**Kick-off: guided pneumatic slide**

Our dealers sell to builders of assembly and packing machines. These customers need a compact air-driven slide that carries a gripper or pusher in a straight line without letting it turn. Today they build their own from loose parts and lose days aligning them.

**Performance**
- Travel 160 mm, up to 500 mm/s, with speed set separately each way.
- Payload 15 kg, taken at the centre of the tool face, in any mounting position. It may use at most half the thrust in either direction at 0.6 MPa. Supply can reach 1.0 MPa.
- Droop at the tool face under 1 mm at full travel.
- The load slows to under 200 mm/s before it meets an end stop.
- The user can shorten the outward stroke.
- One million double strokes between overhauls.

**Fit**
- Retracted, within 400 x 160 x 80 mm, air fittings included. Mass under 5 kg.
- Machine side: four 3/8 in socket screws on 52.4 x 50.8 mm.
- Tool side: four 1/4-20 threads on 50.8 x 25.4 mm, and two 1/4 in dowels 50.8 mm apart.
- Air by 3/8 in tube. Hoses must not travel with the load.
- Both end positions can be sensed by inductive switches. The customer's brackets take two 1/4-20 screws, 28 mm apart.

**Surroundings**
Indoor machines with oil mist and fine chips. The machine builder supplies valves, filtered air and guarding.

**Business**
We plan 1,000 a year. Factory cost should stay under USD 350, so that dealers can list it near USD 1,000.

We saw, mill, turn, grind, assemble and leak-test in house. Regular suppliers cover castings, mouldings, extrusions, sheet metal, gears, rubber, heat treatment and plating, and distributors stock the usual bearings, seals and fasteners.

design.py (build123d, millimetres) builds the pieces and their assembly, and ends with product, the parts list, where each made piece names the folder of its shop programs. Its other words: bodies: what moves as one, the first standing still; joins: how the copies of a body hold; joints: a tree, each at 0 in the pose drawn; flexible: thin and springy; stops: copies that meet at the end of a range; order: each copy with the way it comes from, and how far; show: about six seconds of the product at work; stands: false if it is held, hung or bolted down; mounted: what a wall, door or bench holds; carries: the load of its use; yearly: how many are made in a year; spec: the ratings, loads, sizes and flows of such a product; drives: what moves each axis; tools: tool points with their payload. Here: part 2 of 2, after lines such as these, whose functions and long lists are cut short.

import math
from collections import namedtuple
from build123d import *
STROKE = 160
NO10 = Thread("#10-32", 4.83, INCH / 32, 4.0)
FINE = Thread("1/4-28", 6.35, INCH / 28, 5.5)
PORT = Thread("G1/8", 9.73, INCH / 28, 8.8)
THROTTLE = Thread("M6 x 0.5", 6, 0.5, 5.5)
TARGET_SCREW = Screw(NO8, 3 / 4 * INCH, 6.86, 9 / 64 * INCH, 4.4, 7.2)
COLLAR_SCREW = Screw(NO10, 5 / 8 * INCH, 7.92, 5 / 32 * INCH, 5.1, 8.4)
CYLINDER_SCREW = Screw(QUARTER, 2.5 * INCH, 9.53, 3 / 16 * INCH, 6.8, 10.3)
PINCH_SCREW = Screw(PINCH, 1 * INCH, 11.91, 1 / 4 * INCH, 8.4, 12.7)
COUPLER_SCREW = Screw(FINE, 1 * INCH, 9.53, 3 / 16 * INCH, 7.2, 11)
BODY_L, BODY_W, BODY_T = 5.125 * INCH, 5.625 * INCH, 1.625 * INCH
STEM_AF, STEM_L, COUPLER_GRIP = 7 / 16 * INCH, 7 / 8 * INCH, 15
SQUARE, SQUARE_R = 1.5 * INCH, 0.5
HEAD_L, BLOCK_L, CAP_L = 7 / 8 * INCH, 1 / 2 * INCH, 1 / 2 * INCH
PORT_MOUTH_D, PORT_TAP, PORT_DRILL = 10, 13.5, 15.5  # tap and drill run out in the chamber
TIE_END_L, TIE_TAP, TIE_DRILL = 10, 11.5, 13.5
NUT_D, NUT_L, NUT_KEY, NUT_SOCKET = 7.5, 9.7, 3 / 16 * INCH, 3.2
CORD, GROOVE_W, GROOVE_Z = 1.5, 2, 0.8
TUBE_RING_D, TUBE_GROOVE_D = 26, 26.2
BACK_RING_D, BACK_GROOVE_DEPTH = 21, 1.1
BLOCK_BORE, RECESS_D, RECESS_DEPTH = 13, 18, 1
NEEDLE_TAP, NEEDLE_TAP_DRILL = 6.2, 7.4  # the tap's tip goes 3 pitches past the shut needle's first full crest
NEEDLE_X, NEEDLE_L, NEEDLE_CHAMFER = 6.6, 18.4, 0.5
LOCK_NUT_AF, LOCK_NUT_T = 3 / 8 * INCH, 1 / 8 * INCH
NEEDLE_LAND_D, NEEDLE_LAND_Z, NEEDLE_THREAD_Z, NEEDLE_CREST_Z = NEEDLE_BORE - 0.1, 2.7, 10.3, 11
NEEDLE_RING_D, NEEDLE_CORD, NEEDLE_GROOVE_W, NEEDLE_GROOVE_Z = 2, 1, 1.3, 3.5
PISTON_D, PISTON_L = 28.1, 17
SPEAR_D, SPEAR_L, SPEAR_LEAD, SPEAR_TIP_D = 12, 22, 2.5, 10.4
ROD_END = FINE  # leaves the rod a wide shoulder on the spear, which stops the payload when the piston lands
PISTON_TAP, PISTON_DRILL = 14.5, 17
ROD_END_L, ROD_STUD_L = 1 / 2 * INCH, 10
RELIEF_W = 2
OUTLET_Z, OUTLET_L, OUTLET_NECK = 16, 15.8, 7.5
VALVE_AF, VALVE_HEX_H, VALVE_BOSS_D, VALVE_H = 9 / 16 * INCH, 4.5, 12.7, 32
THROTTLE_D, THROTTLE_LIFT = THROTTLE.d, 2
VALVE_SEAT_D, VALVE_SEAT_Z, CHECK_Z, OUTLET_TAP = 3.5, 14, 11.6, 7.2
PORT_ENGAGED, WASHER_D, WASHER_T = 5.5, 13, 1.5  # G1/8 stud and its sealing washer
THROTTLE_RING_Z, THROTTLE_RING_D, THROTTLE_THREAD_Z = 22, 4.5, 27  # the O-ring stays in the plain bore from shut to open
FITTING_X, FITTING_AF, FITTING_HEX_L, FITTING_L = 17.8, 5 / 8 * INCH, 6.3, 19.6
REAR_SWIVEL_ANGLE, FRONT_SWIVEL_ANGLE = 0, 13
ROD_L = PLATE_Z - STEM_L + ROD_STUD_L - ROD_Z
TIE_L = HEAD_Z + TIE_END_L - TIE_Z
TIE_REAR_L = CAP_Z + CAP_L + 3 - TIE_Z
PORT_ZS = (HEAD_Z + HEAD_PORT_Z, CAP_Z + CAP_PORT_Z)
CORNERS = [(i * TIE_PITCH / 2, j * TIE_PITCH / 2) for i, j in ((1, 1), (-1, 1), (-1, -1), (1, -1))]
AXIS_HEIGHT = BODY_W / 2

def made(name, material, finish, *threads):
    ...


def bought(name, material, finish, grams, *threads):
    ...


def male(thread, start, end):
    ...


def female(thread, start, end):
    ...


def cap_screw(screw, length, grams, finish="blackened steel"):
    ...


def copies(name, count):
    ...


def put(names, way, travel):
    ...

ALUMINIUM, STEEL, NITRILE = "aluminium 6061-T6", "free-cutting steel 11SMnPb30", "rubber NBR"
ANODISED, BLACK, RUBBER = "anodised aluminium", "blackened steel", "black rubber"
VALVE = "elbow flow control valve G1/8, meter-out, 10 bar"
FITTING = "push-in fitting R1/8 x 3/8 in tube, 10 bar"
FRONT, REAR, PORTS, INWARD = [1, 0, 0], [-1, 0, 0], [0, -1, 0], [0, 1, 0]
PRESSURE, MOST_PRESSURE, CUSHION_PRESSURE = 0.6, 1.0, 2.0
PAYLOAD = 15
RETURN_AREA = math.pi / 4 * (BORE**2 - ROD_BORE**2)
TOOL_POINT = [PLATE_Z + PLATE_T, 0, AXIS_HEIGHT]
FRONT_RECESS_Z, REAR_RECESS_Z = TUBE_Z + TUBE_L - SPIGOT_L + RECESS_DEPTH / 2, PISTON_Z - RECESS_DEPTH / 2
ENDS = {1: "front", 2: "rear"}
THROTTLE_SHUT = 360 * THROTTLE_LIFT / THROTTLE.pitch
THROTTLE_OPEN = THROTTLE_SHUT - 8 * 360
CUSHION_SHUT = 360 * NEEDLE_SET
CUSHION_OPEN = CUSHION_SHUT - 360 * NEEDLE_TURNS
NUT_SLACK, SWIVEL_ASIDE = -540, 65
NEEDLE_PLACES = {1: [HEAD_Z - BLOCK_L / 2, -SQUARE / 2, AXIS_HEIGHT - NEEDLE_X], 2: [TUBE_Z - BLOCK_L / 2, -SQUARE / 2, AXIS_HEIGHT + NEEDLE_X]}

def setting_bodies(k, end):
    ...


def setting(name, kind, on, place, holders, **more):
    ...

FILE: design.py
def setting_joints(k, end):
    valve, needle, pitch = [PORT_ZS[k - 1], -SQUARE / 2 - OUTLET_Z, AXIS_HEIGHT], NEEDLE_PLACES[k], round(NO10.pitch, 3)
    aside = {"rear swivel": SWIVEL_ASIDE} if end == "rear" else {}
    return [setting(f"{end} throttle", "screw", "frame", valve, [f"Throttle O-ring-{k}", f"Valve stem-{k}"], pitch=THROTTLE.pitch, range=[THROTTLE_OPEN, THROTTLE_SHUT]),
            setting(f"{end} swivel", "hinge", "frame", valve, [f"Swivel O-ring-{2 * k}", f"Valve swivel-{k}"]),
            setting(f"{end} cushion", "screw", "frame", needle, [f"Needle lock nut-{k}", f"Cushion block-{k}"], pitch=pitch, range=[CUSHION_OPEN, CUSHION_SHUT],
                    after={f"{end} lock nut": NUT_SLACK, **aside}),
            setting(f"{end} lock nut", "screw", f"{end} cushion", needle, [f"Needle lock nut-{k}", f"Cushion block-{k}"], pitch=pitch, range=[NUT_SLACK, 0])]


def setting_stops(k, end):
    return [{"joint": f"{end} throttle", "at": THROTTLE_SHUT, "between": [f"Valve needle-{k}", f"Valve stem-{k}"]},
            {"joint": f"{end} cushion", "at": CUSHION_SHUT, "between": [f"Cushion needle-{k}", f"Cushion block-{k}"]},
            {"joint": f"{end} cushion", "at": CUSHION_OPEN, "between": [f"Cushion needle-{k}", f"Needle pin-{k}"]},
            {"joint": f"{end} lock nut", "at": 0, "between": [f"Needle lock nut-{k}", f"Cushion block-{k}"]}]


def block_steps(k, tube_side, back_side):
    return {"group": f"cushion {k}", "steps": [
        {"put": [f"Cushion block-{k}"]},
        put(f"Cushion seal-{k}", tube_side, 10),
        put(f"Tube O-ring-{k}", tube_side, 8),
        put(f"Block O-ring-{k}", back_side, 8),
        {"group": f"needle {k}", "steps": [{"put": [f"Cushion needle-{k}"]}, put(f"Needle O-ring-{k}", INWARD, 10)]},
        put(f"@needle {k}", PORTS, 20),
        put(f"Needle pin-{k}", back_side, 18),
        put(f"Needle lock nut-{k}", PORTS, 10)]}


def outlet_way(angle):
    return [math.cos(math.radians(angle)), 0, math.sin(math.radians(angle))]


def exhaust(k, angle, chamber_z):
    """The metered way from one end of the bore to its fitting."""
    along, _, up = outlet_way(angle)
    reach = FITTING_X + FITTING_L
    return {"of": "air", "bar": 10 * MOST_PRESSURE, "in": [chamber_z, 0, AXIS_HEIGHT + (RECESS_D + BLOCK_BORE) / 4],
            "out": [PORT_ZS[k - 1] + reach * along, -SQUARE / 2 - OUTLET_Z, AXIS_HEIGHT + reach * up], "open": {"slide": STROKE / 2}, "shut": {"slide": STROKE / 2, f"{ENDS[k]} throttle": THROTTLE_SHUT}}


def cushioning(k, angle, chamber_z, place):
    """With the spear in its seal, the same way leads only past the cushion needle."""
    slack = {"slide": place, f"{ENDS[k]} lock nut": NUT_SLACK}
    return {**exhaust(k, angle, chamber_z), "open": {**slack, f"{ENDS[k]} cushion": CUSHION_SHUT - 360}, "shut": {**slack, f"{ENDS[k]} cushion": CUSHION_SHUT}}


def valve_steps(k, angle):
    return [put(f"Sealing washer-{k}", PORTS, 10),
            put([f"Valve stem-{k}", f"Valve swivel-{k}", f"Valve needle-{k}", f"Check seal-{k}", f"Throttle O-ring-{k}", f"Swivel O-ring-{2 * k - 1}", f"Swivel O-ring-{2 * k}"], PORTS, 20),
            put([f"Push-in fitting-{k}", f"Collet-{k}", f"Fitting O-ring-{k}"], outlet_way(angle), 15)]


product = {
    "name": "Guided pneumatic slide, 1-1/8 in bore, 160 mm travel",
    "yearly": 1000,
    "pieces": {
        "Body": made("body", ALUMINIUM, ANODISED),
        "Bushing spacer": made("bushing_spacer", ALUMINIUM, "aluminium"),
        "Guide shaft": made("guide_shaft", "hardened shaft steel", "polished steel"),
        "Tool plate": made("tool_plate", ALUMINIUM, ANODISED),
        "Coupler stem": made("coupler_stem", STEEL, BLACK, female(FINE, [0, 0, 0], [0, 0, STEM_L])),
        "Stop collar": made("stop_collar", STEEL, BLACK),
        "Target collar": made("target_collar", STEEL, BLACK),
        "Shock pad": made("shock_pad", NITRILE, RUBBER),
        "Target": made("target", STEEL, "zinc steel"),
        "Tube": made("tube", "aluminium 6063-T6", ANODISED),
        "Head": made("head", ALUMINIUM, ANODISED, *[female(NO10, [x, y, 0], [x, y, TIE_TAP]) for x, y in CORNERS]),
        "Cushion block": made("cushion_block", ALUMINIUM, ANODISED, female(NO10, [-NEEDLE_X, SQUARE / 2, BLOCK_L / 2], [-NEEDLE_X, SQUARE / 2 - NEEDLE_TAP, BLOCK_L / 2])),
        "Cap": made("cap", ALUMINIUM, ANODISED),
        "Cushion needle": made("cushion_needle", "stainless steel 303", "stainless steel", male(NO10, [0, 0, NEEDLE_THREAD_Z], [0, 0, NEEDLE_L])),
        "Piston": made("piston", ALUMINIUM, ANODISED, female(ROD_END, [0, 0, PISTON_L + SPEAR_L], [0, 0, PISTON_L + SPEAR_L - PISTON_TAP])),
        "Piston rod": made("piston_rod", "steel C45", "chrome", male(ROD_END, [0, 0, 0], [0, 0, ROD_END_L - RELIEF_W]), male(FINE, [0, 0, ROD_L], [0, 0, ROD_L - ROD_STUD_L + RELIEF_W])),
        "Tie rod": made("tie_rod", "steel C45", BLACK, male(NO10, [0, 0, 0], [0, 0, TIE_REAR_L - RELIEF_W]), male(NO10, [0, 0, TIE_L], [0, 0, TIE_L - TIE_END_L + RELIEF_W])),
        "Tie rod nut": made("tie_rod_nut", STEEL, BLACK, female(NO10, [0, 0, 0], [0, 0, NUT_L - NUT_SOCKET])),
        "Ball bushing": bought("linear ball bushing 5/8 x 1-1/8 x 1-1/2 in", "bearing steel 100Cr6", "steel", 95),
        "Retaining ring": {**bought("internal retaining ring N5000-112", "spring steel", BLACK, 2), "flexible": True},
        "Shaft seal": bought("shaft seal 5/8 x 1-1/8 x 1/8 in, NBR", NITRILE, RUBBER, 3),
        "Rod bush": bought("oil-filled sintered bronze bush 3/8 x 5/8 x 1/2 in", "sintered bronze", "bronze", 11),
        "Rod seal": bought("rod seal and wiper 3/8 x 9/16 in, NBR", NITRILE, RUBBER, 0.4),
        "Piston seal": bought("U-cup piston seal 7/8 x 1-1/8 x 1/8 in, NBR", NITRILE, RUBBER, 0.7),
        "Wear band": {**bought("split wear band 1-1/8 x 5/32 in, filled PTFE", "PTFE", "white plastic", 1.1), "flexible": True},
        "Cushion seal": bought("cushion check seal 12 x 18, NBR", NITRILE, RUBBER, 0.4),
        "Tube O-ring": bought(f"O-ring {TUBE_RING_D} x {CORD}, NBR", NITRILE, RUBBER, 0.2),
        "Block O-ring": bought(f"O-ring {BACK_RING_D} x {CORD}, NBR", NITRILE, RUBBER, 0.15),
        "Needle O-ring": bought(f"O-ring {NEEDLE_RING_D} x {NEEDLE_CORD}, NBR", NITRILE, RUBBER, 0.01),
        "Needle lock nut": bought("hexagon nut #10-32, ASME B18.6.3", "mild steel S235", "zinc steel", 1.5, female(NO10, [0, 0, 0], [0, 0, LOCK_NUT_T])),
        "Needle pin": bought("slotted spring pin 1/16 x 7/16 in, ASME B18.8.2", "spring steel", BLACK, 0.1),
        "Coupler screw": cap_screw(COUPLER_SCREW, "1", 9),
        "Cylinder screw": cap_screw(CYLINDER_SCREW, "2-1/2", 18),
        "Pinch screw": cap_screw(PINCH_SCREW, "1", 14),
        "Collar screw": cap_screw(COLLAR_SCREW, "5/8", 3.5),
        "Target screw": cap_screw(TARGET_SCREW, "3/4", 2.8),
        "Sealing washer": bought(f"sealing washer for G1/8, {PORT_MOUTH_D} x {WASHER_D} x {WASHER_T}, polyamide", "nylon PA6", "white plastic", 0.1),
        "Valve stem": bought(VALVE, "brass C360", "nickel", 24, male(PORT, [0, 0, WASHER_T], [0, 0, -PORT_ENGAGED]), female(THROTTLE, [0, 0, VALVE_H], [0, 0, THROTTLE_THREAD_Z - THROTTLE_LIFT])),
        "Valve swivel": bought(VALVE, "zinc", "#1c2640 paint", 24, female(PORT, [OUTLET_L, 0, OUTLET_Z], [OUTLET_L - OUTLET_TAP, 0, OUTLET_Z])),
        "Valve needle": bought(VALVE, "brass C360", "nickel", 3, male(THROTTLE, [0, 0, THROTTLE_THREAD_Z], [0, 0, VALVE_H - 0.7])),
        "Check seal": bought(VALVE, NITRILE, RUBBER, 0.2),
        "Swivel O-ring": bought(VALVE, NITRILE, RUBBER, 0.1),
        "Throttle O-ring": bought(VALVE, NITRILE, RUBBER, 0.02),
        "Push-in fitting": bought(FITTING, "brass C360", "nickel", 21, male(PORT, [0, 0, 0], [0, 0, OUTLET_L - FITTING_X - PORT_ENGAGED])),
        "Collet": bought(FITTING, "acetal (POM)", "#1c2030 plastic", 1),
        "Fitting O-ring": bought(FITTING, NITRILE, RUBBER, 0.1),
    },
    "bodies": {
        "frame": ["Body-1"],
        "carriage": ["Tool plate-1", "Piston-1", "Piston rod-1", "Wear band-1", "Coupler stem-1", "Coupler screw-1", "Target collar-1", "Stop collar-1",
                     *[copy for name in ("Guide shaft", "Pinch screw", "Piston seal", "Shock pad", "Collar screw", "Target", "Target screw") for copy in copies(name, 2)]],
        **setting_bodies(1, ENDS[1]),
        **setting_bodies(2, ENDS[2]),
    },
    "joins": [
        ["Rod bush-1", "Head-1", "press"],
        ["Piston rod-1", "Piston-1", "glue"],
        ["Coupler stem-1", "Piston rod-1", "glue"],
        *[[pin, block, "press"] for pin, block in zip(copies("Needle pin", 2), copies("Cushion block", 2))],
        *[[seal, "Body-1", "press"] for seal in copies("Shaft seal", 4)],
        *[[shaft, "Tool plate-1", "clamp"] for shaft in copies("Guide shaft", 2)],
        *[[pad, shaft, "press"] for pad, shaft in zip(copies("Shock pad", 2), copies("Guide shaft", 2))],
        ["Target collar-1", "Guide shaft-1", "clamp"],
        ["Stop collar-1", "Guide shaft-2", "clamp"],
    ],
    "joints": [{"name": "slide", "type": "slide", "on": "frame", "moves": "carriage", "at": TOOL_POINT, "axis": FRONT, "range": [0, STROKE]},
               *[joint for k, end in ENDS.items() for joint in setting_joints(k, end)]],
    "stops": [{"joint": "slide", "at": 0, "between": ["Piston-1", "Cushion block-2"]},
              *[{"joint": "slide", "at": STROKE, "between": [pad, "Body-1"]} for pad in copies("Shock pad", 2)],
              *[stop for k, end in ENDS.items() for stop in setting_stops(k, end)]],
    # One rating stands for both ways: that of the weaker, return stroke
    "drives": [{"joint": "slide", "by": ["Tube-1", "Piston-1"], "rated": round(PRESSURE * RETURN_AREA), "peak": round(MOST_PRESSURE * RETURN_AREA), "speed": 500}],
    "tools": [{"on": "Tool plate-1", "at": TOOL_POINT, "payload_kg": PAYLOAD}],
    # Screws and tie rods go in with removable locking adhesive. Torques in N m: tie-rod nuts 1.5, piston and coupler stem 3 (against the rod's flats),
    # target screws 2, flow controls 3, coupler screw 5, collar screws 5.5, cylinder screws 6, pinch screws 14. Pinch screws and coupler screw are drawn up
    # with the slide retracted. Each collar is clamped with a gauge of the stroke's length between its pad and the body.
    "order": [
        {"put": ["Body-1"]},
        put(copies("Bushing spacer", 2), FRONT, 95),
        *[put([f"{name}-{k}", f"{name}-{k + 2}"], way, travel) for name, travel in (("Ball bushing", 50), ("Retaining ring", 12), ("Shaft seal", 10)) for k, way in ((1, REAR), (2, FRONT))],
        {"group": "cylinder", "steps": [
            {"put": ["Head-1"]},
            put("Rod seal-1", REAR, 35),
            put("Rod bush-1", REAR, 30),
            put(copies("Tie rod", 4), REAR, 20),
            block_steps(1, REAR, FRONT),
            put("@cushion 1", REAR, 240),
            put("Tube-1", REAR, 220),
            {"group": "piston", "steps": [
                {"put": ["Piston-1"]},
                put("Wear band-1", REAR, 40),
                put("Piston seal-1", REAR, 35),
                put("Piston seal-2", FRONT, 35),
                put("Piston rod-1", FRONT, 20)]},
            put("@piston", REAR, 340),
            block_steps(2, FRONT, REAR),
            put("@cushion 2", REAR, 40),
            put("Cap-1", REAR, 20),
            put(copies("Tie rod nut", 4), REAR, 15),
            put("Coupler stem-1", FRONT, 15)]},
        put("@cylinder", REAR, 150),
        put(copies("Cylinder screw", 2), FRONT, 100),
        {"group": "guides", "steps": [
            {"put": ["Tool plate-1"]},
            put(copies("Guide shaft", 2), REAR, 25),
            put(copies("Pinch screw", 2), PORTS, 40)]},
        put("@guides", FRONT, 320),
        put("Coupler screw-1", FRONT, 40),
        put(copies("Shock pad", 2), REAR, 45),
        put(["Target collar-1", "Stop collar-1"], REAR, 40),
        put(copies("Collar screw", 2), PORTS, 35),
        put(copies("Target", 2), PORTS, 15),
        put(copies("Target screw", 2), PORTS, 30),
        *valve_steps(1, FRONT_SWIVEL_ANGLE),
        *valve_steps(2, REAR_SWIVEL_ANGLE),
    ],
    "show": [{"move": {"slide": STROKE}, "seconds": 1.5}, {"move": {"slide": STROKE}, "seconds": 0.5}, {"move": {"slide": 0}, "seconds": 1.5},
             {"move": {"slide": 0}, "seconds": 0.5}, {"move": {"slide": STROKE}, "seconds": 1}, {"move": {"slide": 0}, "seconds": 1}],
    "carries": [{"on": ["Tool plate-1"], "newtons": round(PAYLOAD * 9.81)}],
    "stands": False,
    "mounted": ["Body-1"],
    "spec": {
        "grams": 4300,
        "size": [355, 72, BODY_W],
        "work": [{"drive": "slide", "by": "fluid", "out": "slide", "travel": STROKE, "newtons": round(PAYLOAD * 9.81), "rated": round(PRESSURE * RETURN_AREA)}],
        "loads": [{"in": "Tube-1", "bar": 10 * CUSHION_PRESSURE}, {"on": "Tool plate-1", "newtons": round(PAYLOAD * 9.81), "way": [0, 0, -1], "at": TOOL_POINT}],
        "mates": [["Head-1", "G1/8"], ["Cap-1", "G1/8"], ["Tool plate-1", "1/4-20"], ["Body-1", "1/4-20"]],
        "flows": [exhaust(1, FRONT_SWIVEL_ANGLE, FRONT_RECESS_Z), cushioning(1, FRONT_SWIVEL_ANGLE, FRONT_RECESS_Z, STROKE),
                  exhaust(2, REAR_SWIVEL_ANGLE, REAR_RECESS_Z), cushioning(2, REAR_SWIVEL_ANGLE, REAR_RECESS_Z, 0)],
    },
}
